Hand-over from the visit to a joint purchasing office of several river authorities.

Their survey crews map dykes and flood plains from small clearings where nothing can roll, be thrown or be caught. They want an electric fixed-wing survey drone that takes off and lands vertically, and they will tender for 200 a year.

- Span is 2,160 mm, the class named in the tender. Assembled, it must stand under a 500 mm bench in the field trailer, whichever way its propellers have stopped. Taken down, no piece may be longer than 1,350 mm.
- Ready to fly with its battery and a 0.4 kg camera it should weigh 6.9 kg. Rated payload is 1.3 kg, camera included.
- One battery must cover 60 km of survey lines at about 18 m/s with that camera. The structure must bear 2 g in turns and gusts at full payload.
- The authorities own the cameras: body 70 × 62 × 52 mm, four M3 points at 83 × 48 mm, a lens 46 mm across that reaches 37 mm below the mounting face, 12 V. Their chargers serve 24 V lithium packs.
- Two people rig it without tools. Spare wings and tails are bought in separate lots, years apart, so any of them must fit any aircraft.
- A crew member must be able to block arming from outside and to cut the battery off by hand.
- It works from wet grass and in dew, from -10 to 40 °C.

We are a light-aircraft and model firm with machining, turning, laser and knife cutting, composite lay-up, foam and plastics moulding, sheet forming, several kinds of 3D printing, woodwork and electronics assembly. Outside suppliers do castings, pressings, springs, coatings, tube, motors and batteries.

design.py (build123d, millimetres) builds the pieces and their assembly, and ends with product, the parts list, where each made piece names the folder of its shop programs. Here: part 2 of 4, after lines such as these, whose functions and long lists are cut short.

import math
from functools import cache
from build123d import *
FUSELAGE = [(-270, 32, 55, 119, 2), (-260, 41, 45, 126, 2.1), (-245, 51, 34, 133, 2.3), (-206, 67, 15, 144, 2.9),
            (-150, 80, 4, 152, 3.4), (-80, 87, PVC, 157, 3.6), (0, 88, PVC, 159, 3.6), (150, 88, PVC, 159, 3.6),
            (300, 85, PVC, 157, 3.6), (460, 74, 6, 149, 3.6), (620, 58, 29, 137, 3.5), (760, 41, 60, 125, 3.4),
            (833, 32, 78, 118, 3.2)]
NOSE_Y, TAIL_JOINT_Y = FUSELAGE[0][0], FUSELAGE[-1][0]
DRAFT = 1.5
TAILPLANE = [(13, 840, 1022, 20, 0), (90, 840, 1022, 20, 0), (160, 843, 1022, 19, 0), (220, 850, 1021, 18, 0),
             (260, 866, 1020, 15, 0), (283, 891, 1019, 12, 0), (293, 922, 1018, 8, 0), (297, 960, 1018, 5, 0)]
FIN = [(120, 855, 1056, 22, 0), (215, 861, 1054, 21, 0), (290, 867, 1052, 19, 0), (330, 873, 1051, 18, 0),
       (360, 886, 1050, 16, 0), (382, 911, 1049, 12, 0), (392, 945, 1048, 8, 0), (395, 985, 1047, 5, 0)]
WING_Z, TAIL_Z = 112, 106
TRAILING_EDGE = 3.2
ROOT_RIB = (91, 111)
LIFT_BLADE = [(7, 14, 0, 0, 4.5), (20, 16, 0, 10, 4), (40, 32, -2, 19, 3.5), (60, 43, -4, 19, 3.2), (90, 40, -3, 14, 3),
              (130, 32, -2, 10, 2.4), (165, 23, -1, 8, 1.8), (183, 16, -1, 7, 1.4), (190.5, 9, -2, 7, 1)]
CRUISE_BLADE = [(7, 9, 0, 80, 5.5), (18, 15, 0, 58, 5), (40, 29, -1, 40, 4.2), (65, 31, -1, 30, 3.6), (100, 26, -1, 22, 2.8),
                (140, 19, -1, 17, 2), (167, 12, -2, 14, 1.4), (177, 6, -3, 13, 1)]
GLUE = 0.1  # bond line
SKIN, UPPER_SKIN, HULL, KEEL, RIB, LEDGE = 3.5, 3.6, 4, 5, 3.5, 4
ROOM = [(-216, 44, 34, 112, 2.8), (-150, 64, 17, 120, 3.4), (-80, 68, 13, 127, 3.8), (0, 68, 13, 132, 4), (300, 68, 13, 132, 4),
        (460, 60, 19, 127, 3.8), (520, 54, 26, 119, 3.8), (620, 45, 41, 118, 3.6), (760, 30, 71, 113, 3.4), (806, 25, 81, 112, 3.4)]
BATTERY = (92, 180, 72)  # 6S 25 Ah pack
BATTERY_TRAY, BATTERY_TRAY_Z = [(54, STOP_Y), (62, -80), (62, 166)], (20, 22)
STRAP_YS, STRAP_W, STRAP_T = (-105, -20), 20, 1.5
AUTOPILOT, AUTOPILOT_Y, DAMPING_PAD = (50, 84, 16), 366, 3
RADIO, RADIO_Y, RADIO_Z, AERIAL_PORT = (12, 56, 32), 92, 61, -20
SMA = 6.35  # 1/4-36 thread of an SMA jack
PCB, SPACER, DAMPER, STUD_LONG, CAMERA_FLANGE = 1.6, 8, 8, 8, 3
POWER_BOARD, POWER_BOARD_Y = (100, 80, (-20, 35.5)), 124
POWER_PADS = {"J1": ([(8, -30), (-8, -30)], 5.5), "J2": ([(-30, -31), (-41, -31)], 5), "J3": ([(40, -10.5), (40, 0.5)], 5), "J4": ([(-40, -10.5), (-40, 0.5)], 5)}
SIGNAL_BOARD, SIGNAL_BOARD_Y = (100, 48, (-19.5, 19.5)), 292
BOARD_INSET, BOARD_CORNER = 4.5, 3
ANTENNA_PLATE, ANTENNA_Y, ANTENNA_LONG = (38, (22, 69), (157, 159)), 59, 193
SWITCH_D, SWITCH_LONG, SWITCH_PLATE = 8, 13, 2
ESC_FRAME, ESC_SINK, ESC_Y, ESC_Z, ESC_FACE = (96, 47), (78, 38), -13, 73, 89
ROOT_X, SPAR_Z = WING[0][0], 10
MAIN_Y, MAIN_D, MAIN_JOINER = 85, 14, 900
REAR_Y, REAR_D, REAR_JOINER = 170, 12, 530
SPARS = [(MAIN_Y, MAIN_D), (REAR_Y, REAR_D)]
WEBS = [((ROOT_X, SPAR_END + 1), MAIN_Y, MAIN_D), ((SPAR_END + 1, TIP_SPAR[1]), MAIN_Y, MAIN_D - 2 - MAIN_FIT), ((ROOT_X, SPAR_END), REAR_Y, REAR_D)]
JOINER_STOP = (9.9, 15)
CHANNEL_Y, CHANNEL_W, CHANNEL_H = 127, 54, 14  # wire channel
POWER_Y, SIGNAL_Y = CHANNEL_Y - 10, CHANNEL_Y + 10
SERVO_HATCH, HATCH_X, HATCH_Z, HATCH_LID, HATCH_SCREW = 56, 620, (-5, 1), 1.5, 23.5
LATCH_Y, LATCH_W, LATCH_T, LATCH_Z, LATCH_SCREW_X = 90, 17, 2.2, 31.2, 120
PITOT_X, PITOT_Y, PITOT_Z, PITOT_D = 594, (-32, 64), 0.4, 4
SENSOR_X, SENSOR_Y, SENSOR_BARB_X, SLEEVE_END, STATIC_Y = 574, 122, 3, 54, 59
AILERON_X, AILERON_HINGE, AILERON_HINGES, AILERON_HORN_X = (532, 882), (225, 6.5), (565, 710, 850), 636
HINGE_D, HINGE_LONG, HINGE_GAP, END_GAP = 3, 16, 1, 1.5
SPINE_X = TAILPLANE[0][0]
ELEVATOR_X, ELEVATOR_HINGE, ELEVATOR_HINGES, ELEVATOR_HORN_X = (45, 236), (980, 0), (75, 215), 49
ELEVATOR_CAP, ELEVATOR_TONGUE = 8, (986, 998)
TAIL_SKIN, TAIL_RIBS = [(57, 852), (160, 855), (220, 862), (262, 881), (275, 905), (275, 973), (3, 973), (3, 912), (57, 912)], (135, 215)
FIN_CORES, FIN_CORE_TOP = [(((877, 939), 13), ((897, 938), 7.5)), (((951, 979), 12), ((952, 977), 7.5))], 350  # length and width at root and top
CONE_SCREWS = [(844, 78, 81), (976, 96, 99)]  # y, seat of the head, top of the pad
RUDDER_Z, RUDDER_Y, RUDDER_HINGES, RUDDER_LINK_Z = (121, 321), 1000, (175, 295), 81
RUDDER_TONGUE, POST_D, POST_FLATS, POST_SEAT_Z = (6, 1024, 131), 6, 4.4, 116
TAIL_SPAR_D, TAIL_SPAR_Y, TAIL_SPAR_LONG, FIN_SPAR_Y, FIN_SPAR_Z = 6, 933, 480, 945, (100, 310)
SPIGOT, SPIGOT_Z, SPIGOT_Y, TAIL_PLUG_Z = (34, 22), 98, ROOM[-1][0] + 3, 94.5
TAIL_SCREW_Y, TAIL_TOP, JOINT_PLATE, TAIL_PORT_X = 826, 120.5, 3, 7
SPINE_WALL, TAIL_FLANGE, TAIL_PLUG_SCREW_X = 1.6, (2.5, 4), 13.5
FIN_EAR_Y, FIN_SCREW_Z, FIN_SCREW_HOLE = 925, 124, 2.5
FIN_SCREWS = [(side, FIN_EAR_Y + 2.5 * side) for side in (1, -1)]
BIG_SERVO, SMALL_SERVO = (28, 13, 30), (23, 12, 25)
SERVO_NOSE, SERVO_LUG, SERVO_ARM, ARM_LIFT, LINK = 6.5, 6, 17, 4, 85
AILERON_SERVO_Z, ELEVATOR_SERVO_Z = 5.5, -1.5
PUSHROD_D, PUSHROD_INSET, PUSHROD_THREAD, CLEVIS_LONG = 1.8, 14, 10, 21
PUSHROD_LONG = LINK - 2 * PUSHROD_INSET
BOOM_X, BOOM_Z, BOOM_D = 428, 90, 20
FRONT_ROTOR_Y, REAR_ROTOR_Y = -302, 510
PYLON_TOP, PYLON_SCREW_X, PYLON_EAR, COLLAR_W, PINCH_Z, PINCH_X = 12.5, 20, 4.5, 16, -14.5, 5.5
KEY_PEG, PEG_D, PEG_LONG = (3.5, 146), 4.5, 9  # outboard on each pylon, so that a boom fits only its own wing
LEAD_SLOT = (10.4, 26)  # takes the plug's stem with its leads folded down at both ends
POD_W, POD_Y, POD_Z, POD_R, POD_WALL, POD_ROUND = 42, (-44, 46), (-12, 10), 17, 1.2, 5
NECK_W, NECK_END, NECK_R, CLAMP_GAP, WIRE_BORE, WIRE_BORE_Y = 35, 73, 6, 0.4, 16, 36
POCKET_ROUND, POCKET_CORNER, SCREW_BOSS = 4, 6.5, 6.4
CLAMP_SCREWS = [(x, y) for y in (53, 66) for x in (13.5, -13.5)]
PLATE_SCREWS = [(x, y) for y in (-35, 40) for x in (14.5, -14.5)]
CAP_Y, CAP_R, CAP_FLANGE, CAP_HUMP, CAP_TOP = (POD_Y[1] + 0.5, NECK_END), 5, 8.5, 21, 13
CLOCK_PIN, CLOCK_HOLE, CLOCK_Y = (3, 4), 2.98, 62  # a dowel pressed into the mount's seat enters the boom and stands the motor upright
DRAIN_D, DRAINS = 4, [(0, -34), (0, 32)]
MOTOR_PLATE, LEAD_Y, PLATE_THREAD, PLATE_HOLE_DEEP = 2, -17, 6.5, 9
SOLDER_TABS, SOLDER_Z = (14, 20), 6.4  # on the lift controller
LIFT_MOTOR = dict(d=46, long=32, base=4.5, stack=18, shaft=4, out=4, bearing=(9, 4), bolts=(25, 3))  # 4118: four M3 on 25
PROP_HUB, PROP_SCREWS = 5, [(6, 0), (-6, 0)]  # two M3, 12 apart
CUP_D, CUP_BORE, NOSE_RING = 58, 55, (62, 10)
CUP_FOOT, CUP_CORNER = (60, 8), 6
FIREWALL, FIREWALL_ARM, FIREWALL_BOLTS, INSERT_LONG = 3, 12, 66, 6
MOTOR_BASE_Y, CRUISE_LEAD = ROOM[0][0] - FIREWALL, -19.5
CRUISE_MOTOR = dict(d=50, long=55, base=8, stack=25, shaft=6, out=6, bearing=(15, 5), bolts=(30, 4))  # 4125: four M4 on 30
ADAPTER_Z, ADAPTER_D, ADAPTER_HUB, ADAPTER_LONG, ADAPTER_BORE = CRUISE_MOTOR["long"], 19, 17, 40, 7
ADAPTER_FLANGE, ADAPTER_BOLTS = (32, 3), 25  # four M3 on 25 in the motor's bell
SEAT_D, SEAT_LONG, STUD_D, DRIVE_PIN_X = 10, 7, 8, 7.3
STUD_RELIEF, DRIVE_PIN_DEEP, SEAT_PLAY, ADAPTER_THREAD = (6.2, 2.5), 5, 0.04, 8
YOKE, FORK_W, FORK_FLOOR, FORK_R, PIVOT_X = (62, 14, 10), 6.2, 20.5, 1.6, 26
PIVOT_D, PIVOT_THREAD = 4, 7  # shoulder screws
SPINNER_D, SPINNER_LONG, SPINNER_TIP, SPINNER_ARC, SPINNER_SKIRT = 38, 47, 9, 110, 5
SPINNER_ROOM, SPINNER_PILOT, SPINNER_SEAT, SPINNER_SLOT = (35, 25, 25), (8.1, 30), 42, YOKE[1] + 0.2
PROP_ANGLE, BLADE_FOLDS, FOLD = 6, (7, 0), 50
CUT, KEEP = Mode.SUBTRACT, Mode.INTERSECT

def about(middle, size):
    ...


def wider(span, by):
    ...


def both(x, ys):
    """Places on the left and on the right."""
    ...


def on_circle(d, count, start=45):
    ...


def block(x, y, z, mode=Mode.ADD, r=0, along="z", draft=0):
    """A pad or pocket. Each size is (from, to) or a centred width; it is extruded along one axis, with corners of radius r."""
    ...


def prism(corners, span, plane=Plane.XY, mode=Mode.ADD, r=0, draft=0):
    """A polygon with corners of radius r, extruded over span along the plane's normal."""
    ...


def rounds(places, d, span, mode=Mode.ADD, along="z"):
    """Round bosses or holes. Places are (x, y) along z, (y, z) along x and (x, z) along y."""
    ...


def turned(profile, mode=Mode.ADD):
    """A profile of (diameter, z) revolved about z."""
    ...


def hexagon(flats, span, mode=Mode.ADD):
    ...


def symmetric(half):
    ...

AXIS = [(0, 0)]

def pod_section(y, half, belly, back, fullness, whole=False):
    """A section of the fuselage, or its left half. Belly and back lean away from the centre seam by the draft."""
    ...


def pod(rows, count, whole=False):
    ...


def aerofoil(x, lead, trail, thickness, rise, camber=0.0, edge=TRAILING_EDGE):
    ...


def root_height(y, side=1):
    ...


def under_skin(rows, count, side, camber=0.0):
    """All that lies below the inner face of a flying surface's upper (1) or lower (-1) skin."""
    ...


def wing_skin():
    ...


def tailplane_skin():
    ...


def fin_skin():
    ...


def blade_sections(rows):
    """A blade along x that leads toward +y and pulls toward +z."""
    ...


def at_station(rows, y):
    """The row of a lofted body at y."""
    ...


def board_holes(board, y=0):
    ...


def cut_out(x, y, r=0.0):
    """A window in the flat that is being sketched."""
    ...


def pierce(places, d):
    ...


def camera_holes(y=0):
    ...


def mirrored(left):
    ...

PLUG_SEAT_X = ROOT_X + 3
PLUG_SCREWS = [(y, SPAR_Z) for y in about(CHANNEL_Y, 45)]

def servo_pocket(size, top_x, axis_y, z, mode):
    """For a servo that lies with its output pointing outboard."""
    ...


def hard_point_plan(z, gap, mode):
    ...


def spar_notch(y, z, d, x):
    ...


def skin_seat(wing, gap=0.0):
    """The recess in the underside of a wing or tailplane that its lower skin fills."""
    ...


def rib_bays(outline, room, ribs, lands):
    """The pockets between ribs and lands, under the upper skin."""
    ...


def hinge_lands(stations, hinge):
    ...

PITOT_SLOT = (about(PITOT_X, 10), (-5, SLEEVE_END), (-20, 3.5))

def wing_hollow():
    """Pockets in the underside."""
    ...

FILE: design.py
@cache
def wing_outside():
    with BuildPart() as wing:
        add(wing_skin())
        block(wider(AILERON_X, END_GAP), (AILERON_HINGE[0] - HINGE_GAP, 320), 80, CUT)
        block((ROOT_X - 5, LATCH_SCREW_X + 4.2), about(LATCH_Y, LATCH_W + 0.4), (LATCH_Z - 8.1, 50), CUT)
    return wing.part


def hinge_holes(stations, hinge, way):
    """Drilled from the hinge line forward (-1) or aft (1)."""
    rounds([(x, hinge[1]) for x in stations], HINGE_D + GLUE, (hinge[0], hinge[0] + way * (HINGE_LONG + 1)), CUT, "y")


def pitot_slot(mode):
    block(PITOT_SLOT[0], wider(PITOT_SLOT[1], 1), PITOT_SLOT[2], mode)


@cache
def wing_panel():
    with BuildPart() as wing:
        add(wing_outside())
        add(wing_hollow(), mode=CUT)
        hinge_holes(AILERON_HINGES, AILERON_HINGE, -1)
    return wing.part


@cache
def make_left_wing():
    with BuildPart() as wing:
        add(wing_panel())
        pitot_slot(CUT)
    return wing.part


@cache
def make_right_wing():
    return mirrored(wing_panel())


HATCH_Y = AILERON_HINGE[0] - LINK + SERVO_NOSE - BIG_SERVO[0] / 2
HATCH_SCREWS = both(HATCH_SCREW, about(0, 2 * HATCH_SCREW))
# The aileron servo's lugs, from the middle of its hatch
LUG_X, LUG_YS = AILERON_HORN_X - ARM_LIFT - 9 - HATCH_X, about(0, BIG_SERVO[0] + SERVO_LUG)


def spar_web(x, y, z, d):
    """Stands on a lower skin and ends in a saddle under the spar."""
    prism([(y - RIB / 2 - 0.4, -15), (y + RIB / 2 + 0.4, -15), (y + RIB / 2, z), (y - RIB / 2, z)], x, Plane.YZ)
    rounds([(y, z)], d + 2 * GLUE, x, CUT, "x")


def lower_skin(left):
    hatch = about(HATCH_X, SERVO_HATCH), about(HATCH_Y, SERVO_HATCH)
    with BuildPart() as skin:
        add(skin_seat(True, 2 * GLUE))
        block(*(wider(v, 4) for v in hatch), (-20, HATCH_Z[1]), r=8)
        for x, y, d in WEBS:
            spar_web(x, y, SPAR_Z, d)
        add(wing_skin(), mode=KEEP)
        hard_point_plan((-20, 20), 0.3, CUT)
        block(*(wider(v, 2 * GLUE) for v in hatch), 40, CUT, r=4)
        if left:
            block(*PITOT_SLOT, CUT)
            block(wider((SENSOR_X, PITOT_X), 9), about(MAIN_Y, 2 * RIB), (PITOT_Z - 4.5, SPAR_Z), CUT, draft=-DRAFT)  # way for the air hoses
    return skin.part


@cache
def make_left_wing_skin():
    return lower_skin(True)


@cache
def make_right_wing_skin():
    return mirrored(lower_skin(False))


def make_hatch_frame():
    with BuildPart() as frame:
        block(SERVO_HATCH, SERVO_HATCH, HATCH_Z, r=4)
        block(SERVO_HATCH - 4, SERVO_HATCH - 4, HATCH_Z, CUT, r=15)
        rounds(HATCH_SCREWS, 1.7, HATCH_Z, CUT)
    return frame.part


def make_servo_lid():
    """The aileron servo is screwed to its posts and comes out with it."""
    z = (HATCH_Z[0] - HATCH_LID, HATCH_Z[0])
    with BuildPart() as lid:
        block(SERVO_HATCH - 0.6, SERVO_HATCH - 0.6, z, r=4)
        for y in LUG_YS:
            prism([(LUG_X, z[1]), (LUG_X, AILERON_SERVO_Z + 3), (LUG_X - 6, AILERON_SERVO_Z + 3), (LUG_X - 14, z[1])], about(y, SERVO_LUG - 0.8), Plane.XZ)
        rounds([(y, AILERON_SERVO_Z) for y in LUG_YS], 1.7, (LUG_X - 10, LUG_X), CUT, "x")
        block(about(AILERON_HORN_X - HATCH_X, 5), 34, z, CUT, r=2)
        rounds(HATCH_SCREWS, 2.6, z, CUT)
    return lid.part


HARD_POINT_Z = BOOM_Z + PYLON_TOP - WING_Z
PYLON_SCREWS = both(PYLON_SCREW_X, (MAIN_Y, REAR_Y))


@cache
def make_left_hard_point():
    """Ties the boom into both spars and carries its socket."""
    x = about(0, 2 * PYLON_SCREW_X + 12)
    with BuildPart() as rib:
        block(16, (MAIN_Y, REAR_Y), (HARD_POINT_Z, SPAR_Z + 8.6))
        for y, d in SPARS:
            rounds([(y, SPAR_Z)], d + 3.2, x, along="x")
            block(x, about(y, d + 3.2), (HARD_POINT_Z, HARD_POINT_Z + 2))
            block(x, about(y, 2.4), (HARD_POINT_Z, SPAR_Z))
        rounds(PYLON_SCREWS, 11, (HARD_POINT_Z, SPAR_Z))
        for y, d in SPARS:
            rounds([(y, SPAR_Z)], d + 2 * GLUE, x, CUT, "x")
        rounds(PYLON_SCREWS, 5, (HARD_POINT_Z, HARD_POINT_Z + 8), CUT)
        block(10.3, about(POWER_Y, 24.3), (HARD_POINT_Z, SPAR_Z + 6), CUT)
        block(20, (POWER_Y - 13, REAR_Y - 12), about(SPAR_Z, 12), CUT, r=2, along="x")
        block(20, (POWER_Y + 16, REAR_Y - 12), (HARD_POINT_Z + 4, SPAR_Z), CUT, r=2, along="x")
        for y in ((MAIN_Y + 3, POWER_Y - 15), (REAR_Y - 10, REAR_Y - 2)):
            block(20, y, (HARD_POINT_Z + 2.5, SPAR_Z - 9), CUT, r=2, along="x")
        rounds([KEY_PEG], PEG_D + 0.6, (HARD_POINT_Z, HARD_POINT_Z + PEG_LONG), CUT)
    return rib.part


def make_right_hard_point():
    return mirrored(make_left_hard_point())


def make_pitot_sleeve():
    with BuildPart() as sleeve:
        add(wing_skin())
        block(wider(PITOT_SLOT[0], -GLUE), wider(PITOT_SLOT[1], -1), PITOT_SLOT[2], KEEP)
        rounds([(PITOT_X, PITOT_Z)], PITOT_D + GLUE, PITOT_SLOT[1], CUT, "y")
    return sleeve.part


def make_joiner_stop():
    with BuildPart() as stop:
        rounds(AXIS, JOINER_STOP[0], (0, JOINER_STOP[1]))
    return stop.part


def bevelled_nose(hinge, bevel=24):
    """The section behind a hinge line that a control surface keeps."""
    y, z = hinge[0] + HINGE_GAP, hinge[1]
    back = y + 28 * math.tan(math.radians(bevel))
    return [(y, z + 2), (y, z - 2), (back, z - 30), (y + 90, z - 30), (y + 90, z + 30), (back, z + 30)]


HORN_TANG, HORN_FOOT, HORN_SEAT_Z = (235, 249), (232, 258), -3


@cache
def aileron_moulding():
    with BuildPart() as aileron:
        add(wing_skin())
        prism(bevelled_nose(AILERON_HINGE), AILERON_X, Plane.YZ, KEEP)
        block(about(AILERON_HORN_X, 4.2), wider(HORN_TANG, GLUE), 60, CUT)
        block(about(AILERON_HORN_X, 14.4), (AILERON_HINGE[0], HORN_FOOT[1] + 0.2), (-20, HORN_SEAT_Z), CUT)
    return aileron.part


@cache
def make_left_aileron():
    with BuildPart() as aileron:
        add(aileron_moulding())
        hinge_holes(AILERON_HINGES, AILERON_HINGE, 1)
    return aileron.part


@cache
def make_right_aileron():
    return mirrored(make_left_aileron())


def horn_blade(eye, root, z):
    """A blade from root (two stations at height z) down to the clevis eye."""
    y, low = eye
    prism([(root[0], z), (y - 1, low + 2.3), (y + 1, low - 2.8), (root[1], z)], (-1, 1), Plane.YZ)
    rounds([eye], 6, (-1, 1), along="x")
    rounds([eye], 1.8, (-1, 1), CUT, "x")


def make_aileron_horn():
    with BuildPart() as horn:
        block(14, HORN_FOOT, (HORN_SEAT_Z - 2, HORN_SEAT_Z), r=2)
        prism([*((y, HORN_SEAT_Z) for y in HORN_TANG), *((y, root_height(y) + 0.5) for y in HORN_TANG[::-1])], (-2, 2), Plane.YZ)
        horn_blade((AILERON_HINGE[0], AILERON_SERVO_Z - SERVO_ARM), HORN_FOOT, HORN_SEAT_Z - 2)
    return horn.part


# Tail

@cache
def tailplane_outside():
    with BuildPart() as half:
        add(tailplane_skin())
        block(wider(ELEVATOR_X, END_GAP), (ELEVATOR_HINGE[0] - HINGE_GAP, 1050), 40, CUT)
    return half.part


@cache
def tailplane_hollow():
    with BuildPart() as hollow:
        span = (SPINE_X - 5, TAIL_SPAR_LONG / 2 + 1)
        spar_notch(TAIL_SPAR_Y, 0, TAIL_SPAR_D + GLUE, span)
        servo_pocket(SMALL_SERVO, ELEVATOR_HORN_X - ARM_LIFT, ELEVATOR_HINGE[0] - LINK, (-15, ELEVATOR_SERVO_Z + SMALL_SERVO[1] / 2), Mode.ADD)
        block((span[0], 28), (852, 884), (-15, 2), r=3)
        add(skin_seat(False))
        lands = [(about(SPINE_X, 12), (840, 1022)), (wider(span, -2), about(TAIL_SPAR_Y, RIB)), *hinge_lands(ELEVATOR_HINGES, ELEVATOR_HINGE)]
        add(rib_bays(TAIL_SKIN, under_skin(TAILPLANE, 18, 1), TAIL_RIBS, lands))
    return hollow.part


@cache
def make_left_tailplane():
    with BuildPart() as half:
        add(tailplane_outside())
        add(tailplane_hollow(), mode=CUT)
        hinge_holes(ELEVATOR_HINGES, ELEVATOR_HINGE, -1)
    return half.part


@cache
def make_right_tailplane():
    return mirrored(make_left_tailplane())


@cache
def make_left_tail_skin():
    with BuildPart() as skin:
        add(skin_seat(False, 2 * GLUE))
        spar_web((SPINE_X, TAIL_SPAR_LONG / 2), TAIL_SPAR_Y, 0, TAIL_SPAR_D)
        add(tailplane_skin(), mode=KEEP)
    return skin.part


def make_right_tail_skin():
    return mirrored(make_left_tail_skin())


@cache
def elevator_moulding():
    root = ELEVATOR_X[0] + ELEVATOR_CAP
    with BuildPart() as elevator:
        add(tailplane_skin())
        prism(bevelled_nose(ELEVATOR_HINGE), (root, ELEVATOR_X[1]), Plane.YZ, KEEP)
        block((ELEVATOR_X[0] + 1, root), ELEVATOR_TONGUE, 5)
    return elevator.part


@cache
def make_elevator():
    with BuildPart() as elevator:
        add(elevator_moulding())
        hinge_holes(ELEVATOR_HINGES, ELEVATOR_HINGE, 1)
    return elevator.part


def tail_section(x, z, mode=Mode.ADD, grow=0.0):
    _, lead, trail, thickness, _ = TAILPLANE[0]
    extrude(aerofoil(x[0], lead - grow, trail, thickness + 2 * grow, z, edge=TRAILING_EDGE + 2 * grow), x[1] - x[0], dir=(1, 0, 0), mode=mode)


def make_elevator_horn():
    """Caps the elevator's inner end."""
    x, y = about(0, ELEVATOR_CAP), ELEVATOR_HINGE[0]
    with BuildPart() as horn:
        tail_section(x, 0, grow=0.2)
        prism(bevelled_nose(ELEVATOR_HINGE), wider(x, 1), Plane.YZ, KEEP)
        horn_blade((y, ELEVATOR_SERVO_Z - SERVO_ARM), (y + 4, y + 22), -3.5)
        block(x, wider(ELEVATOR_TONGUE, GLUE), 5 + 2 * GLUE, CUT)
    return horn.part


@cache
def fin_moulding():
    with BuildPart() as fin:
        add(fin_skin())
        block(40, (RUDDER_Y - HINGE_GAP, 1080), (FIN[0][0] - 5, RUDDER_Z[1] + END_GAP), CUT)
    return fin.part


def fin_cores():
    """Two tapered hollows, drawn out through the root."""
    with BuildPart() as cores:
        for ends in FIN_CORES:
            for (y, wide), z in zip(ends, (FIN[0][0], FIN_CORE_TOP)):
                with BuildSketch(Plane((0, sum(y) / 2, z))):
                    SlotOverall(y[1] - y[0], wide, 90)
            loft()
    return cores.part


@cache
def make_fin():
    with BuildPart() as fin:
        add(fin_moulding())
        add(fin_cores(), mode=CUT)
        rounds([(0, FIN_SPAR_Y)], TAIL_SPAR_D, FIN_SPAR_Z, CUT)
        for side, y in FIN_SCREWS:
            rounds([(y, FIN_SCREW_Z)], FIN_SCREW_HOLE, (0, side * SPINE_X), CUT, "x")
        for z in RUDDER_HINGES:
            hinge_holes([0], (RUDDER_Y, z), -1)
    return fin.part


@cache
def rudder_moulding():
    thick, end, top = RUDDER_TONGUE
    with BuildPart() as rudder:
        add(fin_skin())
        prism([(x, y) for y, x in bevelled_nose((RUDDER_Y, 0), 28)], RUDDER_Z, mode=KEEP)
        with BuildSketch(Plane.YZ) as heel:
            with BuildLine():
                arc = RadiusArc((1036, RUDDER_Z[0] - 1), (1057, 140), -28)
                Polyline(arc @ 1, (1070, RUDDER_Z[0] - 1), arc @ 0)
            make_face()
        extrude(heel.sketch, 20, both=True, mode=CUT)
        for side in (1, -1):
            block(about(side * (thick / 2 + 5), 10), (RUDDER_Y, end + 0.2), (RUDDER_Z[0] - 1, top + 0.2), CUT)
    return rudder.part


@cache
def make_rudder():
    with BuildPart() as rudder:
        add(rudder_moulding())
        for z in RUDDER_HINGES:
            hinge_holes([0], (RUDDER_Y, z), 1)
    return rudder.part


TILLER_Z = (RUDDER_LINK_Z - 1, RUDDER_LINK_Z + 5)


def post_flats(z, gap, mode):
    with BuildSketch(Plane.XY.offset(z[0])) as section:
        Circle(POST_D / 2 + gap)
        Rectangle(POST_FLATS + 2 * gap, 2 * POST_D, mode=KEEP)
    extrude(section.sketch, z[1] - z[0], mode=mode)


def make_rudder_post():
    thick, end, top = RUDDER_TONGUE
    with BuildPart() as post:
        rounds(AXIS, POST_D, (TILLER_Z[1], POST_SEAT_Z + 1))
        post_flats((TILLER_Z[0] + 1.5, TILLER_Z[1]), 0, Mode.ADD)
        rounds(AXIS, 10, (POST_SEAT_Z + 0.2, FIN[0][0] - 0.5))
        block(12, (3.5, end - RUDDER_Y), (POST_SEAT_Z + 0.2, top), r=2)
        block(thick + 2 * GLUE, (0, 40), (RUDDER_Z[0], top), CUT)
        rounds(AXIS, 1.7, (TILLER_Z[0], TILLER_Z[0] + 8), CUT)
    return post.part


def make_tiller():
    with BuildPart() as tiller:
        rounds(AXIS, 10, TILLER_Z)
        block((-SERVO_ARM - 3, 0), 6, about(RUDDER_LINK_Z, 2), r=2.9)
        post_flats((TILLER_Z[0] + 1.5, TILLER_Z[1]), 0.1, CUT)
        rounds(AXIS, 2.4, TILLER_Z, CUT)
        rounds([(-SERVO_ARM, 0)], 1.8, TILLER_Z, CUT)
    return tiller.part


def joint_plate(y):
    extrude(pod_section(y, *FUSELAGE[-1][1:], whole=True), JOINT_PLATE, dir=(0, 1, 0))


def make_tail_seat():
    """Glued into the end of the fuselage; the tail's spigot slides in and a thumb screw locks it."""
    face = TAIL_JOINT_Y + JOINT_PLATE
    with BuildPart() as seat:
        joint_plate(TAIL_JOINT_Y)
        block(SPIGOT[0] + 4.4, (ROOM[-1][0], face), about(SPIGOT_Z, SPIGOT[1] + 4.4), r=5, along="y")
        rounds([(0, TAIL_SCREW_Y)], 12, (SPIGOT_Z, TAIL_TOP))
        block(30, (TAIL_SCREW_Y - 14, face + 12), (TAIL_TOP - 4, TAIL_TOP), r=12)
        block(40, (face, face + 15), (SPIGOT_Z, TAIL_TOP), CUT)
        block(SPIGOT[0] + 0.4, (SPIGOT_Y, face), about(SPIGOT_Z - 0.2, SPIGOT[1] + 0.4), CUT, r=3, along="y")
        block(SPIGOT[0] + 0.4, (face - 1, face), about(SPIGOT_Z - 0.2, SPIGOT[1] + 0.4), CUT, r=3, along="y", draft=-30)
        block(24.3, (ROOM[-1][0], SPIGOT_Y), about(TAIL_PLUG_Z, 8.3), CUT)
        rounds([(0, TAIL_SCREW_Y)], 4.4, (SPIGOT_Z, TAIL_TOP), CUT)
    return seat.part


RUDDER_SERVO_Y = (RUDDER_Y - LINK + SERVO_NOSE - BIG_SERVO[0], RUDDER_Y - LINK + SERVO_NOSE)
RUDDER_SERVO_SCREWS = [(0, y) for y in wider(RUDDER_SERVO_Y, SERVO_LUG / 2)]
RUDDER_LUG_Z = RUDDER_LINK_Z + ARM_LIFT + 9
SPIGOT_TOP = SPIGOT_Z + SPIGOT[1] / 2


def make_tail_spine():
    """A closed box from the spigot to the spars. It carries the tailplane halves, the fin and the rudder's servo and bearing."""
    face, (fin_z, lead, trail, thickness, _) = TAIL_JOINT_Y + JOINT_PLATE, FIN[0]
    wall, inside, keel = SPINE_WALL, 2 * (SPINE_X - SPINE_WALL), SPIGOT_TOP - SPIGOT[1]
    floor = [(lead, keel), (RUDDER_SERVO_Y[0] - SERVO_LUG - 1, RUDDER_LUG_Z), (FIN_SPAR_Y - 1, RUDDER_LUG_Z)]
    with BuildPart() as spine:
        extrude(aerofoil(TAIL_Z, lead - 3, trail, thickness + 2, 0).rotate(Axis.Y, -90), fin_z - TAIL_Z, dir=(0, 0, 1))
        prism([(RUDDER_Y - 8, 130), (RUDDER_Y - 8, POST_SEAT_Z), (RUDDER_Y + 7, POST_SEAT_Z), (RUDDER_Y + 24, 100), (1080, 100), (1080, 130)], (-20, 20), Plane.YZ, CUT)
        tail_section((-SPINE_X, SPINE_X), TAIL_Z)
        prism([(face, keel), *floor, (FIN_SPAR_Y + 12, TAIL_Z - 6), (lead + 30, TAIL_Z + 8), (lead, TAIL_TOP - 2), (face, TAIL_TOP - 2)], (-SPINE_X, SPINE_X), Plane.YZ)
        joint_plate(face)
        block(SPIGOT[0], (SPIGOT_Y + 0.3, face), about(SPIGOT_Z, SPIGOT[1]), r=3, along="y")
        # The hollow, whose roof ramps up behind the joint so that the spigot's top wall runs on into it
        prism([(SPIGOT_Y + 6, keel + wall), *((y, z + wall) for y, z in floor), (FIN_SPAR_Y - 1, TAIL_Z + 6), (lead + 3, TAIL_Z + 8),
               (face + JOINT_PLATE + 2, SPIGOT_TOP - 3), (SPIGOT_Y + 6, SPIGOT_TOP - 3)], about(0, inside), Plane.YZ, CUT)
        block(inside, (FIN_SPAR_Y + 1, FIN_SPAR_Y + 25), (90, TAIL_Z + 5), CUT)
        block(inside, (RUDDER_Y - 18, RUDDER_Y + 12), (90, TAIL_Z), CUT, r=3)
        for y in ((lead + 12, FIN_SPAR_Y - 1), (FIN_SPAR_Y + 1, RUDDER_Y - 11)):
            block(BIG_SERVO[1] + 0.4, y, (TAIL_Z + 1, fin_z - wall), CUT)
        block(30, about(lead + 11, 12), about(TAIL_Z - 4, 6), CUT, r=2.9, along="x")  # ways for the elevator servos' leads
        for _, y in RUDDER_SERVO_SCREWS:
            block(8, about(y, 5.6), (RUDDER_LUG_Z, TAIL_Z - 5))
        block(BIG_SERVO[1] + 0.4, wider(RUDDER_SERVO_Y, 0.2), (90, TAIL_Z), CUT)
        rounds([(TAIL_SPAR_Y, TAIL_Z)], TAIL_SPAR_D + 3.4, about(0, inside + 1), along="x")
        rounds([(0, FIN_SPAR_Y)], TAIL_SPAR_D + 3.4, (FIN_SPAR_Z[0] - 1.5, fin_z))
        rounds([(0, RUDDER_Y)], 10, (TILLER_Z[1] + 0.3, TAIL_Z))
        rounds([(0, TAIL_SCREW_Y)], 10, (SPIGOT_TOP - 7.5, SPIGOT_TOP))
        block(12, about(FIN_EAR_Y, 11), (fin_z, FIN_SCREW_Z + 3), r=2)  # tenon in the fin's root
        for side, y in FIN_SCREWS:
            block(about(side * (SPINE_X - 0.7), 1.4), about(FIN_EAR_Y, 16), (TAIL_Z, FIN_SCREW_Z + 4), r=5, along="x")
            rounds([(y, FIN_SCREW_Z)], FIN_SCREW_HOLE, (side * 8, side * SPINE_X), CUT, "x")
            rounds([(y, FIN_SCREW_Z)], 1.7, (-7, 7), CUT, "x")
        for y, _, pad in CONE_SCREWS:
            block(7, (y - 5.5, y + 3), (pad, pad + 7.5))
            rounds([(0, y)], 1.7, (pad, pad + 10), CUT)
        rounds([(0, TAIL_SCREW_Y)], 5, (SPIGOT_Z, SPIGOT_TOP), CUT)
        block(22.3, (SPIGOT_Y, SPIGOT_Y + 7), about(TAIL_PLUG_Z, 7.3), CUT)
        block(2 * TAIL_PLUG_SCREW_X + 4.8, (SPIGOT_Y, SPIGOT_Y + TAIL_FLANGE[1]), about(TAIL_PLUG_Z, 7.3), CUT)
        rounds(both(TAIL_PLUG_SCREW_X, [TAIL_PLUG_Z]), 1.7, (SPIGOT_Y, SPIGOT_Y + 11), CUT, "y")
        rounds(RUDDER_SERVO_SCREWS, 1.7, (RUDDER_LUG_Z, TAIL_Z), CUT)
        rounds([(TAIL_SPAR_Y, TAIL_Z)], TAIL_SPAR_D + 2 * GLUE, (-15, 15), CUT, "x")
        rounds([(0, FIN_SPAR_Y)], TAIL_SPAR_D + 2 * GLUE, FIN_SPAR_Z, CUT)
        rounds([(0, RUDDER_Y)], POST_D + 0.3, (80, 130), CUT)
    return spine.part


TAIL_CONE = [(TAIL_JOINT_Y + 2 * JOINT_PLATE, *FUSELAGE[-1][1:]), (875, 27, 83, 119, 3), (925, 20, 86, 118, 3), (965, 14, 90, 116, 2.6), (992, 7, 95, 113, 2.2)]


def make_tail_cone():
    wall = 1.2
    inside = [(y, half - wall, belly + wall, back - wall, n) for y, half, belly, back, n in TAIL_CONE]
    with BuildPart() as cone:
        add(pod(TAIL_CONE, 8, whole=True))
        add(pod(inside, 8, whole=True).translate((0, -wall, 0)), mode=CUT)
        for y, seat, pad in CONE_SCREWS:
            rounds([(0, y)], 7, (min(seat, math.ceil(at_station(TAIL_CONE, y)[2])), pad))
            rounds([(0, y)], 2.6, (70, pad), CUT)
            rounds([(0, y)], 4.8, (70, seat), CUT)
        block(80, (830, 1000), (TAIL_Z - 3, 130), CUT)
        tail_section((-40, 40), TAIL_Z, CUT, GLUE)
        block(BIG_SERVO[1] + 1, wider(RUDDER_SERVO_Y, 0.5), (70, TAIL_Z), CUT)
    return cone.part


# Booms

@cache
def make_left_pylon():
    """Two pinch collars on the boom, four ears for the wing's thumb screws and the seat of the boom's plug."""
    with BuildPart() as pylon:
        block(18, (MAIN_Y, REAR_Y), (6, PYLON_TOP))
        for y, _ in SPARS:
            rounds(AXIS, BOOM_D + 4.6, about(y, COLLAR_W), along="y")
            block(2 * PYLON_SCREW_X + 12, about(y, COLLAR_W), (PYLON_TOP - PYLON_EAR, PYLON_TOP), r=5)
            block(2 * PINCH_X, about(y, 10), (PINCH_Z - 4.5, -9), r=3, along="x")
            block(1.6, about(y, COLLAR_W), (PINCH_Z - 5, 0), CUT)
            rounds([(y, PINCH_Z)], 3.3, (-PINCH_X, PINCH_X), CUT, "x")
            for side in (1, -1):
                rounds([(y, PINCH_Z)], 7, (side * PINCH_X, side * 14), CUT, "x")
        rounds(AXIS, BOOM_D, wider((MAIN_Y, REAR_Y), COLLAR_W), CUT, "y")
        block(12.3, about(POWER_Y, 28.3), (0, PYLON_TOP), CUT)
        rounds(PYLON_SCREWS, 4.4, (0, PYLON_TOP), CUT)
        rounds([KEY_PEG], PEG_D, (PYLON_TOP, PYLON_TOP + PEG_LONG))
        chamfer(pylon.edges().group_by(Axis.Z)[-1], 0.8)
    return pylon.part


def make_right_pylon():
    return mirrored(make_left_pylon())


def pod_outline(neck):
    """The plan of a motor mount, with or without its clamp."""
    end = NECK_END if neck else POD_Y[1]
    with BuildSketch() as plan:
        Polygon(*symmetric([(POD_W / 2, POD_Y[0]), (POD_W / 2, 33), (NECK_W / 2, 43), (NECK_W / 2, end)]), align=None)
        fillet(plan.vertices().group_by(Axis.Y)[0], POD_R)
        fillet([v for v in plan.vertices() if 30 < v.Y < 44], 10)
        if neck:
            fillet(plan.vertices().group_by(Axis.Y)[-1], NECK_R)
    return plan.sketch


def pod_pocket():
    """All that a cutter reaches between the wall and the screws' bosses."""
    with BuildSketch() as plan:
        add(pod_outline(False))
        offset(amount=-POD_WALL)
        pierce(PLATE_SCREWS, SCREW_BOSS)
        offset(amount=-POCKET_CORNER)
        offset(amount=POCKET_CORNER)
    return plan.sketch


POD_FLOOR = POD_Z[0] + POD_WALL


def make_motor_mount():
    """A tub for the lift controller, with the lower half of the boom clamp."""
    with BuildPart() as pocket:
        extrude(Plane.XY.offset(POD_FLOOR) * pod_pocket(), POD_Z[1] - POD_FLOOR, dir=(0, 0, 1))
        fillet(pocket.edges().group_by(Axis.Z)[0], POCKET_ROUND)
    with BuildPart() as mount:
        extrude(Plane.XY.offset(POD_Z[0]) * pod_outline(True), POD_Z[1] - POD_Z[0])
        fillet(mount.edges().group_by(Axis.Z)[0], POD_ROUND)
        add(pocket.part, mode=CUT)
        block(POD_W, (POD_Y[1], NECK_END), (-CLAMP_GAP, POD_Z[1]), CUT)
        rounds(AXIS, BOOM_D, (POD_Y[1], NECK_END), CUT, "y")
        rounds(AXIS, WIRE_BORE, (WIRE_BORE_Y, NECK_END), CUT, "y")
        rounds(CLAMP_SCREWS, 3, POD_Z, CUT)
        rounds(PLATE_SCREWS, 3, (POD_Z[1] - PLATE_THREAD, POD_Z[1]), CUT)
        rounds(PLATE_SCREWS, 2.5, (POD_Z[1] - PLATE_HOLE_DEEP, POD_Z[1]), CUT)
        rounds(DRAINS, DRAIN_D, (POD_Z[0], POD_FLOOR), CUT)
        rounds([(0, CLOCK_Y)], CLOCK_HOLE, (POD_Z[0], 0), CUT)
    return mount.part


def make_boom_cap():
    """Its screws are tightened evenly to 0.6 N m; it bears on the boom alone and stands clear of the mount."""
    with BuildPart() as cap:
        block(NECK_W, CAP_Y, (CLAMP_GAP, CAP_TOP), r=CAP_R)
        for side in (1, -1):
            block(about(side * (CAP_HUMP + NECK_W) / 2, NECK_W), CAP_Y, (CAP_FLANGE, CAP_TOP), CUT)
        rounds(AXIS, BOOM_D, CAP_Y, CUT, "y")
        rounds(CLAMP_SCREWS, 3.4, (0, CAP_TOP), CUT)
    return cap.part


def motor_bolts(motor):
    return on_circle(motor["bolts"][0], 4)


def make_motor_plate():
    with BuildPart() as plate:
        with BuildSketch():
            add(pod_outline(False))
            pierce([*motor_bolts(LIFT_MOTOR), *PLATE_SCREWS], 3.4)
            pierce(AXIS, 10)
            cut_out(about(0, 14), about(LEAD_Y - 0.5, 9), 3)
            for y in (-33, 28, 35):
                cut_out(about(0, 12), about(y, 4), 1.5)
        extrude(amount=MOTOR_PLATE)
    return plate.part


# Cruise drive

FIREWALL_SCREWS, ADAPTER_SCREWS = on_circle(FIREWALL_BOLTS, 4), on_circle(ADAPTER_BOLTS, 4)


def make_nose_mount():
    """A duct round the motor: cooling air enters at its rim, passes the firewall, battery and boards, and leaves by the rear vents."""
    face, (ring_d, ring_long), (square, deep) = MOTOR_BASE_Y - NOSE_Y, NOSE_RING, CUP_FOOT
    with BuildPart() as cup:
        turned([(0, 0), (CUP_D, 0), (CUP_D, face), (ring_d, face), (CUP_D, face + ring_long), (0, face + ring_long)])
        block(square, square, (0, deep), r=CUP_CORNER)
        rounds(AXIS, CUP_BORE, (0, face + ring_long), CUT)
        rounds(FIREWALL_SCREWS, 4, (0, INSERT_LONG + 1), CUT)
    return cup.part


def make_firewall():
    """A cross in the cooling air; the motor's screws clamp metal only."""
    with BuildPart() as firewall:
        with BuildSketch() as cross:
            for angle in (45, -45):
                SlotCenterToCenter(FIREWALL_BOLTS, FIREWALL_ARM, angle)
            fillet(cross.vertices().sort_by_distance((0, 0, 0))[:4], 8)
            pierce(AXIS, 11)
            pierce(motor_bolts(CRUISE_MOTOR), 4.4)
            pierce(FIREWALL_SCREWS, 3.4)
        extrude(amount=FIREWALL)
    return firewall.part


def make_prop_adapter():
    """Centred by the motor's shaft and screwed to its bell."""
    seat, seat_d, shaft, (relief_d, relief) = ADAPTER_HUB + SEAT_LONG, SEAT_D - SEAT_PLAY, CRUISE_MOTOR["shaft"], STUD_RELIEF
    flange_d, flange = ADAPTER_FLANGE
    with BuildPart() as adapter:
        turned([(0, 0), (flange_d - 1, 0), (flange_d, 0.5), (flange_d, flange), (ADAPTER_D, flange), (ADAPTER_D, ADAPTER_HUB), (seat_d, ADAPTER_HUB),
                (seat_d, seat - 0.5), (seat_d - 1, seat), (relief_d, seat), (relief_d, seat + relief), (STUD_D, seat + relief), (STUD_D, ADAPTER_LONG - 1),
                (STUD_D - 2, ADAPTER_LONG), (0, ADAPTER_LONG)])
        rounds(AXIS, shaft, (0, ADAPTER_BORE), CUT)
        rounds(AXIS, shaft - 0.2, (0, ADAPTER_BORE + 0.6), CUT)
        rounds(AXIS, 3, (ADAPTER_LONG - ADAPTER_THREAD, ADAPTER_LONG), CUT)
        rounds(AXIS, 2.5, (ADAPTER_LONG - ADAPTER_THREAD - 2, ADAPTER_LONG), CUT)
        rounds(ADAPTER_SCREWS, 3.2, (0, flange), CUT)
        rounds([(DRIVE_PIN_X, 0)], 2, (ADAPTER_HUB - DRIVE_PIN_DEEP, ADAPTER_HUB), CUT)
    return adapter.part


def make_yoke():
    long, wide, high = YOKE
    with BuildPart() as yoke:
        block(long, wide, (0, high), r=1)
        for side in (1, -1):
            block(about(side * (FORK_FLOOR + 10), 20), FORK_W, (0, high), CUT, r=FORK_R)
        rounds(AXIS, SEAT_D, (0, high), CUT)
        rounds([(DRIVE_PIN_X, 0)], 2.2, (0, high), CUT)
        rounds(both(PIVOT_X, [high / 2]), PIVOT_D, about(0, wide), CUT, "y")
    return yoke.part


def make_spinner():
    mouth, floor_d, deep = SPINNER_ROOM
    with BuildPart() as spinner:
        with BuildSketch(Plane.XZ):
            with BuildLine():
                flank = RadiusArc((SPINNER_D / 2, 0), (SPINNER_TIP / 2, SPINNER_LONG), -SPINNER_ARC)
                Polyline(flank @ 1, (0, SPINNER_LONG), (0, deep), (floor_d / 2, deep), (mouth / 2, 0), flank @ 0)
            make_face()
        revolve(axis=Axis.Z)
        rounds(AXIS, SPINNER_PILOT[0], (0, SPINNER_PILOT[1]), CUT)
        rounds(AXIS, 3.4, (0, SPINNER_LONG), CUT)
        rounds(AXIS, 6, (SPINNER_SEAT, SPINNER_LONG), CUT)
        block(2 * SPINNER_D, SPINNER_SLOT, (0, SPINNER_SKIRT + YOKE[2]), CUT)
    return spinner.part


# Bought units

BELL = 6  # thickness of a motor's end bell


def bearing_seats(motor):
    return 2, motor["long"] - BELL - 1 - motor["bearing"][1]


def make_motor_base(motor):
    outer, wide = motor["bearing"]
    low, high = bearing_seats(motor)
    with BuildPart() as base:
        turned([(outer, 0), (motor["d"] - 5, 0), (motor["d"] - 1, motor["base"] - 1), (motor["d"] - 1, motor["base"]), (outer + 4, motor["base"]),
                (outer + 4, high + wide), (outer, high + wide), (outer, high), (outer - 1.5, high), (outer - 1.5, low + wide), (outer, low + wide)])
        rounds(motor_bolts(motor), motor["bolts"][1], (0, motor["base"]), CUT)
        if motor is CRUISE_MOTOR:
            rounds(on_circle(motor["d"] - 17, 4, 0)[:3], 9, (0, motor["base"]), CUT)
    return base.part


def make_motor_stator(motor):
    """Twelve wound teeth."""
    z, bore = about((motor["base"] + motor["long"] - BELL) / 2, motor["stack"]), motor["bearing"][0] + 4
    with BuildPart() as stator:
        rounds(AXIS, 24, z)
        with Locations((0, 0, sum(z) / 2)), PolarLocations(0, 12):
            with Locations((15, 0)):
                Box(7, 5.6, motor["stack"] + 2)
            with Locations((19.2, 0)):
                Box(1.6, 8, motor["stack"])
        rounds(AXIS, bore, z, CUT)
    return stator.part


def make_motor_ring(motor):
    """The steel ring with its fourteen magnets."""
    z = (motor["base"] + 0.7, motor["long"] - BELL)
    with BuildPart() as ring:
        rounds(AXIS, motor["d"], z)
        rounds(AXIS, 41.6, z, CUT)
        with Locations((0, 0, sum(z) / 2)), PolarLocations(20.8, 14):
            Box(2.4, 2, z[1] - z[0], mode=CUT)
    return ring.part

def make_motor_bell(motor):
    """End bell, shaft and circlip."""
    d, top, shaft = motor["d"], motor["long"], motor["shaft"] - 0.02
    face, vents, screws = (20, d - 15, PROP_SCREWS) if motor is LIFT_MOTOR else (ADAPTER_FLANGE[0], d - 11, ADAPTER_SCREWS)
    with BuildPart() as bell:
        turned([(0, 0.5), (shaft, 0.5), (shaft, 1.3), (shaft + 2, 1.3), (shaft + 2, 1.9), (shaft, 1.9), (shaft, top - BELL - 0.9), (shaft + 2, top - BELL - 0.9),
                (shaft + 2, top - BELL), (d, top - BELL), (d, top - 3), (d - 4, top - 1.5), (face, top), (shaft, top), (shaft, top + motor["out"] - 0.4),
                (shaft - 0.8, top + motor["out"]), (0, top + motor["out"])])
        rounds(on_circle(vents, 6, 0), 6, (top - BELL, top), CUT)
        rounds(screws, 3, (top - BELL, top), CUT)
    return bell.part


def make_motor_bearing(motor):
    (outer, wide), bore = motor["bearing"], motor["shaft"] + 0.02
    with BuildPart() as bearing:
        turned([(bore, 0), (bore + 1.6, 0), (bore + 1.6, 0.3), (outer - 1.6, 0.3), (outer - 1.6, 0), (outer, 0), (outer, wide), (outer - 1.6, wide),
                (outer - 1.6, wide - 0.3), (bore + 1.6, wide - 0.3), (bore + 1.6, wide), (bore, wide)])
    return bearing.part


@cache
def make_anticlockwise_propeller():
    with BuildPart() as propeller:
        blade = loft([section.translate((0, 0, PROP_HUB / 2 + 0.2)) for section in blade_sections(LIFT_BLADE)])
        add(blade.rotate(Axis.Z, 180))
        rounds(AXIS, 24, (0, PROP_HUB))
        rounds(AXIS, 20, (PROP_HUB, 10), CUT)
        rounds(AXIS, LIFT_MOTOR["shaft"] + 0.05, (0, PROP_HUB), CUT)
        rounds(PROP_SCREWS, 3.2, (0, PROP_HUB), CUT)
    return propeller.part


@cache
def make_clockwise_propeller():
    return mirrored(make_anticlockwise_propeller())


@cache
def make_folding_blade():
    """One heel meets the floor of the yoke's fork when the blade stands out square, the other when it is folded, just clear of the nose."""
    floor, fold = FORK_FLOOR - PIVOT_X, math.radians(FOLD)
    folded = [(floor * math.cos(fold) - z * math.sin(fold), floor * math.sin(fold) + z * math.cos(fold)) for z in (0, -4.5)]
    with BuildPart() as blade:
        loft(blade_sections(CRUISE_BLADE))
        rounds(AXIS, PIVOT_D + 4.6, (-3, 3), along="y")
        prism([(0, -4), (9, -5.5), (9, 5.5), (0, 4)], (-3, 3), Plane.XZ)
        prism([(3, 4), (floor, 4.5), (floor, 0), *folded, (3, -4)], (-1.4, 1.4), Plane.XZ)
        rounds(AXIS, PIVOT_D + 0.05, (-3, 3), CUT, "y")
    return blade.part


def make_lift_controller():
    """Heat plate, transistors, board, two capacitors and solder tabs."""
    with BuildPart() as controller:
        block(29, 54, (0, 1.5), r=4)
        with Locations((0, -6, 2.2)), GridLocations(8, 8, 3, 4):
            Box(5, 6, 1.4)
        block(30, 56, (2.8, 4.4), r=5)
        rounds(both(11, [8.2]), 8, (4, 24), along="y")
        block((7, 13), (-22, -16), (4.4, 5.4))
        block(12, SOLDER_TABS, about(SOLDER_Z, 4))
    return controller.part


def make_cruise_controller():
    """z out of the flank, from the tips of the fins."""
    with BuildPart() as controller:
        block(*ESC_SINK, (-12, 0))
        block(ESC_SINK[0], ESC_SINK[1] - 3, (-29, -12), r=3, along="x")
        with Locations((0, 0, -2)), GridLocations(0, 4, 1, 9):
            Box(ESC_SINK[0] - 6, 2.4, 4, mode=CUT)
    return controller.part


def make_servo_case(size):
    long, wide, high = size
    y = (SERVO_NOSE - long, SERVO_NOSE)
    with BuildPart() as case:
        block(wide, y, (-high, -3), r=1)
        rounds(AXIS, wide - 0.4, (-3, 0))
        rounds([(0, -7)], 7, (-3, 0))
        block(wide, wider(y, SERVO_LUG), (-9, -7), r=1)
        rounds([(0, v) for v in wider(y, SERVO_LUG / 2)], 2.4, (-9, -7), CUT)
        rounds(AXIS, 5.06, (-6, 0), CUT)
    return case.part


def make_servo_arm():
    """With the splined output shaft."""
    with BuildPart() as arm:
        rounds(AXIS, 5, (-ARM_LIFT - 5.9, 0))
        rounds(AXIS, 7.5, (0.2 - ARM_LIFT, 1))
        prism([(0, -3), (SERVO_ARM, -2), (SERVO_ARM, 2), (0, 3)], (-1, 1))
        rounds([(SERVO_ARM, 0)], 4.4, (-1, 1))
        rounds(AXIS, 4, (1, 2.2))
        rounds([(SERVO_ARM - 3.5 * k, 0) for k in range(3)], 1.7, (-1, 1), CUT)
    return arm.part


def make_clevis():
    with BuildPart() as clevis:
        block(4.4, (-2.5, 13), 4.7, r=2)
        rounds(AXIS, 4.2, (11, CLEVIS_LONG), along="y")
        block(6, (-3, 10), 2.3, CUT)
        rounds(AXIS, 1.6, (-2, 2))
        rounds(AXIS, 2, (12, CLEVIS_LONG), CUT, "y")
    return clevis.part


def make_pushrod():
    with BuildPart() as rod:
        rounds(AXIS, PUSHROD_D, (0, PUSHROD_LONG))
        for z in (0, PUSHROD_LONG - PUSHROD_THREAD):
            rounds(AXIS, 2, (z, z + PUSHROD_THREAD))
    return rod.part


def make_hinge_fork():
    """The fixed half of a pinned point hinge, whose axis is x."""
    with BuildPart() as fork:
        rounds(AXIS, HINGE_D, (-HINGE_LONG, 1.1), along="y")
        block(1.2, (-1.7, 2), 4, CUT)
        rounds(AXIS, 1, (-1, 1), along="x")
    return fork.part


def make_hinge_tongue():
    with BuildPart() as tongue:
        rounds(AXIS, HINGE_D, (2.2, HINGE_LONG), along="y")
        block(1, (-1.1, 4), 2.2, r=1, along="x")
        rounds(AXIS, 1.1, (-1, 1), CUT, "x")
    return tongue.part


def make_tube(d, bore, long):
    """Carbon tube along x, about its middle."""
    with BuildPart() as tube:
        rounds(AXIS, d, about(0, long), along="x")
        if bore:
            rounds(AXIS, bore, about(0, long), CUT, "x")
    return tube.part


BOOM_Y = (FRONT_ROTOR_Y + POD_Y[1], REAR_ROTOR_Y - POD_Y[1])


def make_boom():
    with BuildPart() as boom:
        rounds(AXIS, BOOM_D, BOOM_Y, along="y")
        rounds(AXIS, BOOM_D - 2, BOOM_Y, CUT, "y")
        block(LEAD_SLOT[0], about(POWER_Y, LEAD_SLOT[1]), (0, BOOM_D), CUT, r=3)
        rounds([(0, FRONT_ROTOR_Y + CLOCK_Y), (0, REAR_ROTOR_Y - CLOCK_Y)], CLOCK_PIN[0] + 0.1, (-BOOM_D, 0), CUT)
    return boom.part


def make_boom_plug():
    with BuildPart() as plug:
        block(10, 16, (-5, BOOM_D / 2), r=3)
        block(12, 28, (BOOM_D / 2, PYLON_TOP), r=1)
        block(6.8, 20, (PYLON_TOP, PYLON_TOP + 7), r=2)
        chamfer(plug.edges().group_by(Axis.Z)[-1], 0.6)
    return plug.part


def make_boom_socket():
    with BuildPart() as socket:
        block(10, 24, (HARD_POINT_Z, SPAR_Z + 6), r=1)
        block(7.2, 20.4, (HARD_POINT_Z, HARD_POINT_Z + 7.5), CUT, r=2)
    return socket.part


def contacts(x, mode):
    """Two power and nine signal contacts."""
    rounds([(-13, 0), (-6, 0)], 3.5, x, mode, "x")
    rounds([(4 + 1.25 * k, (-1) ** k * 1.3) for k in range(9)], 1, x, mode, "x")


def make_wing_socket():
    """x runs outboard from the joint face."""
    with BuildPart() as socket:
        block((-14, 0), 38, 12, r=1, along="x")
        block(about((ROOT_RIB[0] - ROOT_RIB[1]) / 2, 2), 44, 12, r=1, along="x")
        block((-6.5, 0), 34.4, 8.4, CUT, r=2, along="x")
        contacts((-6.5, -2), Mode.ADD)
    return socket.part


def make_wing_plug():
    seat = PLUG_SEAT_X - ROOT_RIB[1]
    with BuildPart() as plug:
        block((-6, 0), 34, 8, r=2, along="x")
        block((0, 12), 36, 10, r=1, along="x")
        block((seat, seat + 2), 51, 12, r=2, along="x")
        rounds([(y - CHANNEL_Y, 0) for y, _ in PLUG_SCREWS], 2.4, (seat, seat + 2), CUT, "x")
        contacts((-6, -1.5), CUT)
    return plug.part


def make_tail_socket():
    with BuildPart() as socket:
        block(24, (-10, 0), 8, r=1, along="y")
        block(29, (-5, -3), 11, r=1, along="y")
        block(20.4, (-5.5, 0), 5.4, CUT, r=1, along="y")
    return socket.part


def make_tail_plug():
    """Unscrewed, it draws out forward with the servos' leads."""
    with BuildPart() as plug:
        block(20, (-5, 0.3), 5, r=1, along="y")
        block(22, (0.3, 7), 7, r=1, along="y")
        block(2 * TAIL_PLUG_SCREW_X + 4.4, TAIL_FLANGE, 7, r=1, along="y")
        rounds(both(TAIL_PLUG_SCREW_X, [0]), 2.4, TAIL_FLANGE, CUT, "y")
        for side in (-1, 0, 1):
            block(about(side * TAIL_PORT_X, 5.4), (3.8, 7), 4.6, CUT)  # JST GH
    return plug.part


def make_battery():
    with BuildPart() as pack:
        block(BATTERY[0], (-BATTERY[1], 0), (0, BATTERY[2]), r=4, along="y")
    return pack.part


def make_strap():
    tray = BATTERY_TRAY_Z[1] - BATTERY_TRAY_Z[0]
    with BuildPart() as strap:
        block(BATTERY[0] + 2 * STRAP_T, STRAP_W, wider((-tray, BATTERY[2]), STRAP_T), r=STRAP_T, along="y")
        block(BATTERY[0], STRAP_W, (-tray, BATTERY[2]), CUT)
    return strap.part


def make_safety_switch():
    """Bezel, lit button and threaded barrel."""
    with BuildPart() as switch:
        turned([(0, -SWITCH_LONG), (SWITCH_D, -SWITCH_LONG), (SWITCH_D, 0), (11.5, 0), (11.5, 0.7), (10, 1.5), (6.5, 1.5), (6.5, 4), (5.5, 4.5), (0, 4.5)])
    return switch.part


# Sockets on the autopilot's top: x, y, pins
AUTOPILOT_PORTS = {"main": (-13, -35, 10), "aux": (3, -35, 8), "i2c": (17, -35, 4), "power": (16, -20, 6), "telemetry": (16, -6, 6), "gnss": (0, 34, 10)}


def make_autopilot():
    wide, long, high = AUTOPILOT
    with BuildPart() as case:
        block(wide, long, (0, high), r=4)
        chamfer(case.edges().group_by(Axis.Z)[-1], 1)
        for x, y, pins in AUTOPILOT_PORTS.values():
            block(about(x, 1.25 * pins + 1.7), about(y, 4.6), (high - 3.5, high), CUT)  # JST GH
    return case.part


def make_satellite_receiver():
    with BuildPart() as puck:
        rounds(AXIS, 50, (0, 15))
        fillet(puck.edges().group_by(Axis.Z)[-1], 5)
    return puck.part


def make_radio():
    with BuildPart() as radio:
        block(*RADIO, r=2, along="x")
        block(4.6, (RADIO[1] / 2 - 3.5, RADIO[1] / 2), 9.2, CUT)  # JST GH
        rounds([(0, AERIAL_PORT)], SMA, (0, RADIO[2] / 2 + 5))
        with Locations((-RADIO[0] / 2, 0, 0)), Locations(*[(0, 0, 4 * k) for k in range(-2, 3)]):
            Box(3, 40, 2, mode=CUT)
    return radio.part


CAMERA, CAMERA_PORTS = (70, 62, 52), {"power": (0, -18, 6.2), "trigger": (0, 18, 5.5)}  # sockets on its top: x, y, width


def make_camera():
    with BuildPart() as camera:
        block(CAMERA[0], CAMERA[1], (0, CAMERA[2]), r=5)
        block(92, 58, (0, CAMERA_FLANGE), r=4)
        turned([(0, 0), (46, 0), (46, -24), (43, -25), (43, -37), (36, -37), (34, -34), (0, -34)])
        rounds(camera_holes(), 3.4, (0, CAMERA_FLANGE), CUT)
        for x, y, wide in CAMERA_PORTS.values():
            block(about(x, wide), about(y, 4.8), (CAMERA[2] - 5, CAMERA[2]), CUT)  # JST PH and GH
    return camera.part


def make_damper():
    with BuildPart() as damper:
        turned([(0, -STUD_LONG), (3, -STUD_LONG), (3, 0), (8, 0), (7, DAMPER / 2), (8, DAMPER), (3, DAMPER), (3, DAMPER / 2), (0, DAMPER / 2)])
    return damper.part


def make_spacer():
    with BuildPart() as spacer:
        hexagon(5.5, (0, SPACER))
        rounds(AXIS, 3, (-STUD_LONG, 0))
        rounds(AXIS, 3, (2, SPACER), CUT)
    return spacer.part


def bare_board(size):
    with BuildPart() as board:
        block(*size[:2], (0, PCB), r=BOARD_CORNER)
        rounds(board_holes(size), 3.2, (0, PCB), CUT)
    return board.part


def make_power_board():
    with BuildPart() as board:
        add(bare_board(POWER_BOARD))
        for pads, drill in POWER_PADS.values():
            rounds(pads, drill, (0, PCB), CUT)
    return board.part


def make_signal_board():
    return bare_board(SIGNAL_BOARD)


def make_antenna_jack():
    with BuildPart() as jack:
        hexagon(8, (-2, 0))
        rounds(AXIS, SMA, (0, 9))
        rounds(AXIS, 4, (-8, -2))
    return jack.part


def make_antenna():
    with BuildPart() as antenna:
        turned([(SMA, 0), (12, 0), (13, 2), (13, 20), (12, 24), (11, 115), (6, 160), (5, ANTENNA_LONG - 1), (3, ANTENNA_LONG), (0, ANTENNA_LONG), (0, 6), (SMA, 6)])
    return antenna.part


def make_pitot():
    long = PITOT_Y[1] - PITOT_Y[0]
    with BuildPart() as probe:
        turned([(1.5, 0), (PITOT_D, 0), (PITOT_D, long - 3), (2.2, long), (1.5, long)])
        rounds([(0, STATIC_Y - PITOT_Y[0])], 2.4, (-6, -1.2), along="x")  # barb of the static holes
        rounds([(0, STATIC_Y - PITOT_Y[0])], 1.4, (-6, -1.5), CUT, "x")
    return probe.part


def make_airspeed_sensor():
    """Origin at the height of its two hose barbs."""
    with BuildPart() as sensor:
        block(17, 16, (-2.5, SPAR_Z - PITOT_Z), r=1)
        rounds(both(SENSOR_BARB_X, [0]), 3, (-13, -8), along="y")
        rounds(both(SENSOR_BARB_X, [0]), 1.5, (-13, -6), CUT, "y")
    return sensor.part


# Standard parts

def make_cap_screw(long):
    """ISO 4762 M3."""
    with BuildPart() as screw:
        turned([(0, -long), (2.3, -long), (3, 0.36 - long), (3, 0), (5.5, 0), (5.5, 2.7), (5, 3), (0, 3)])
        hexagon(2.5, (1.35, 3), CUT)
    return screw.part
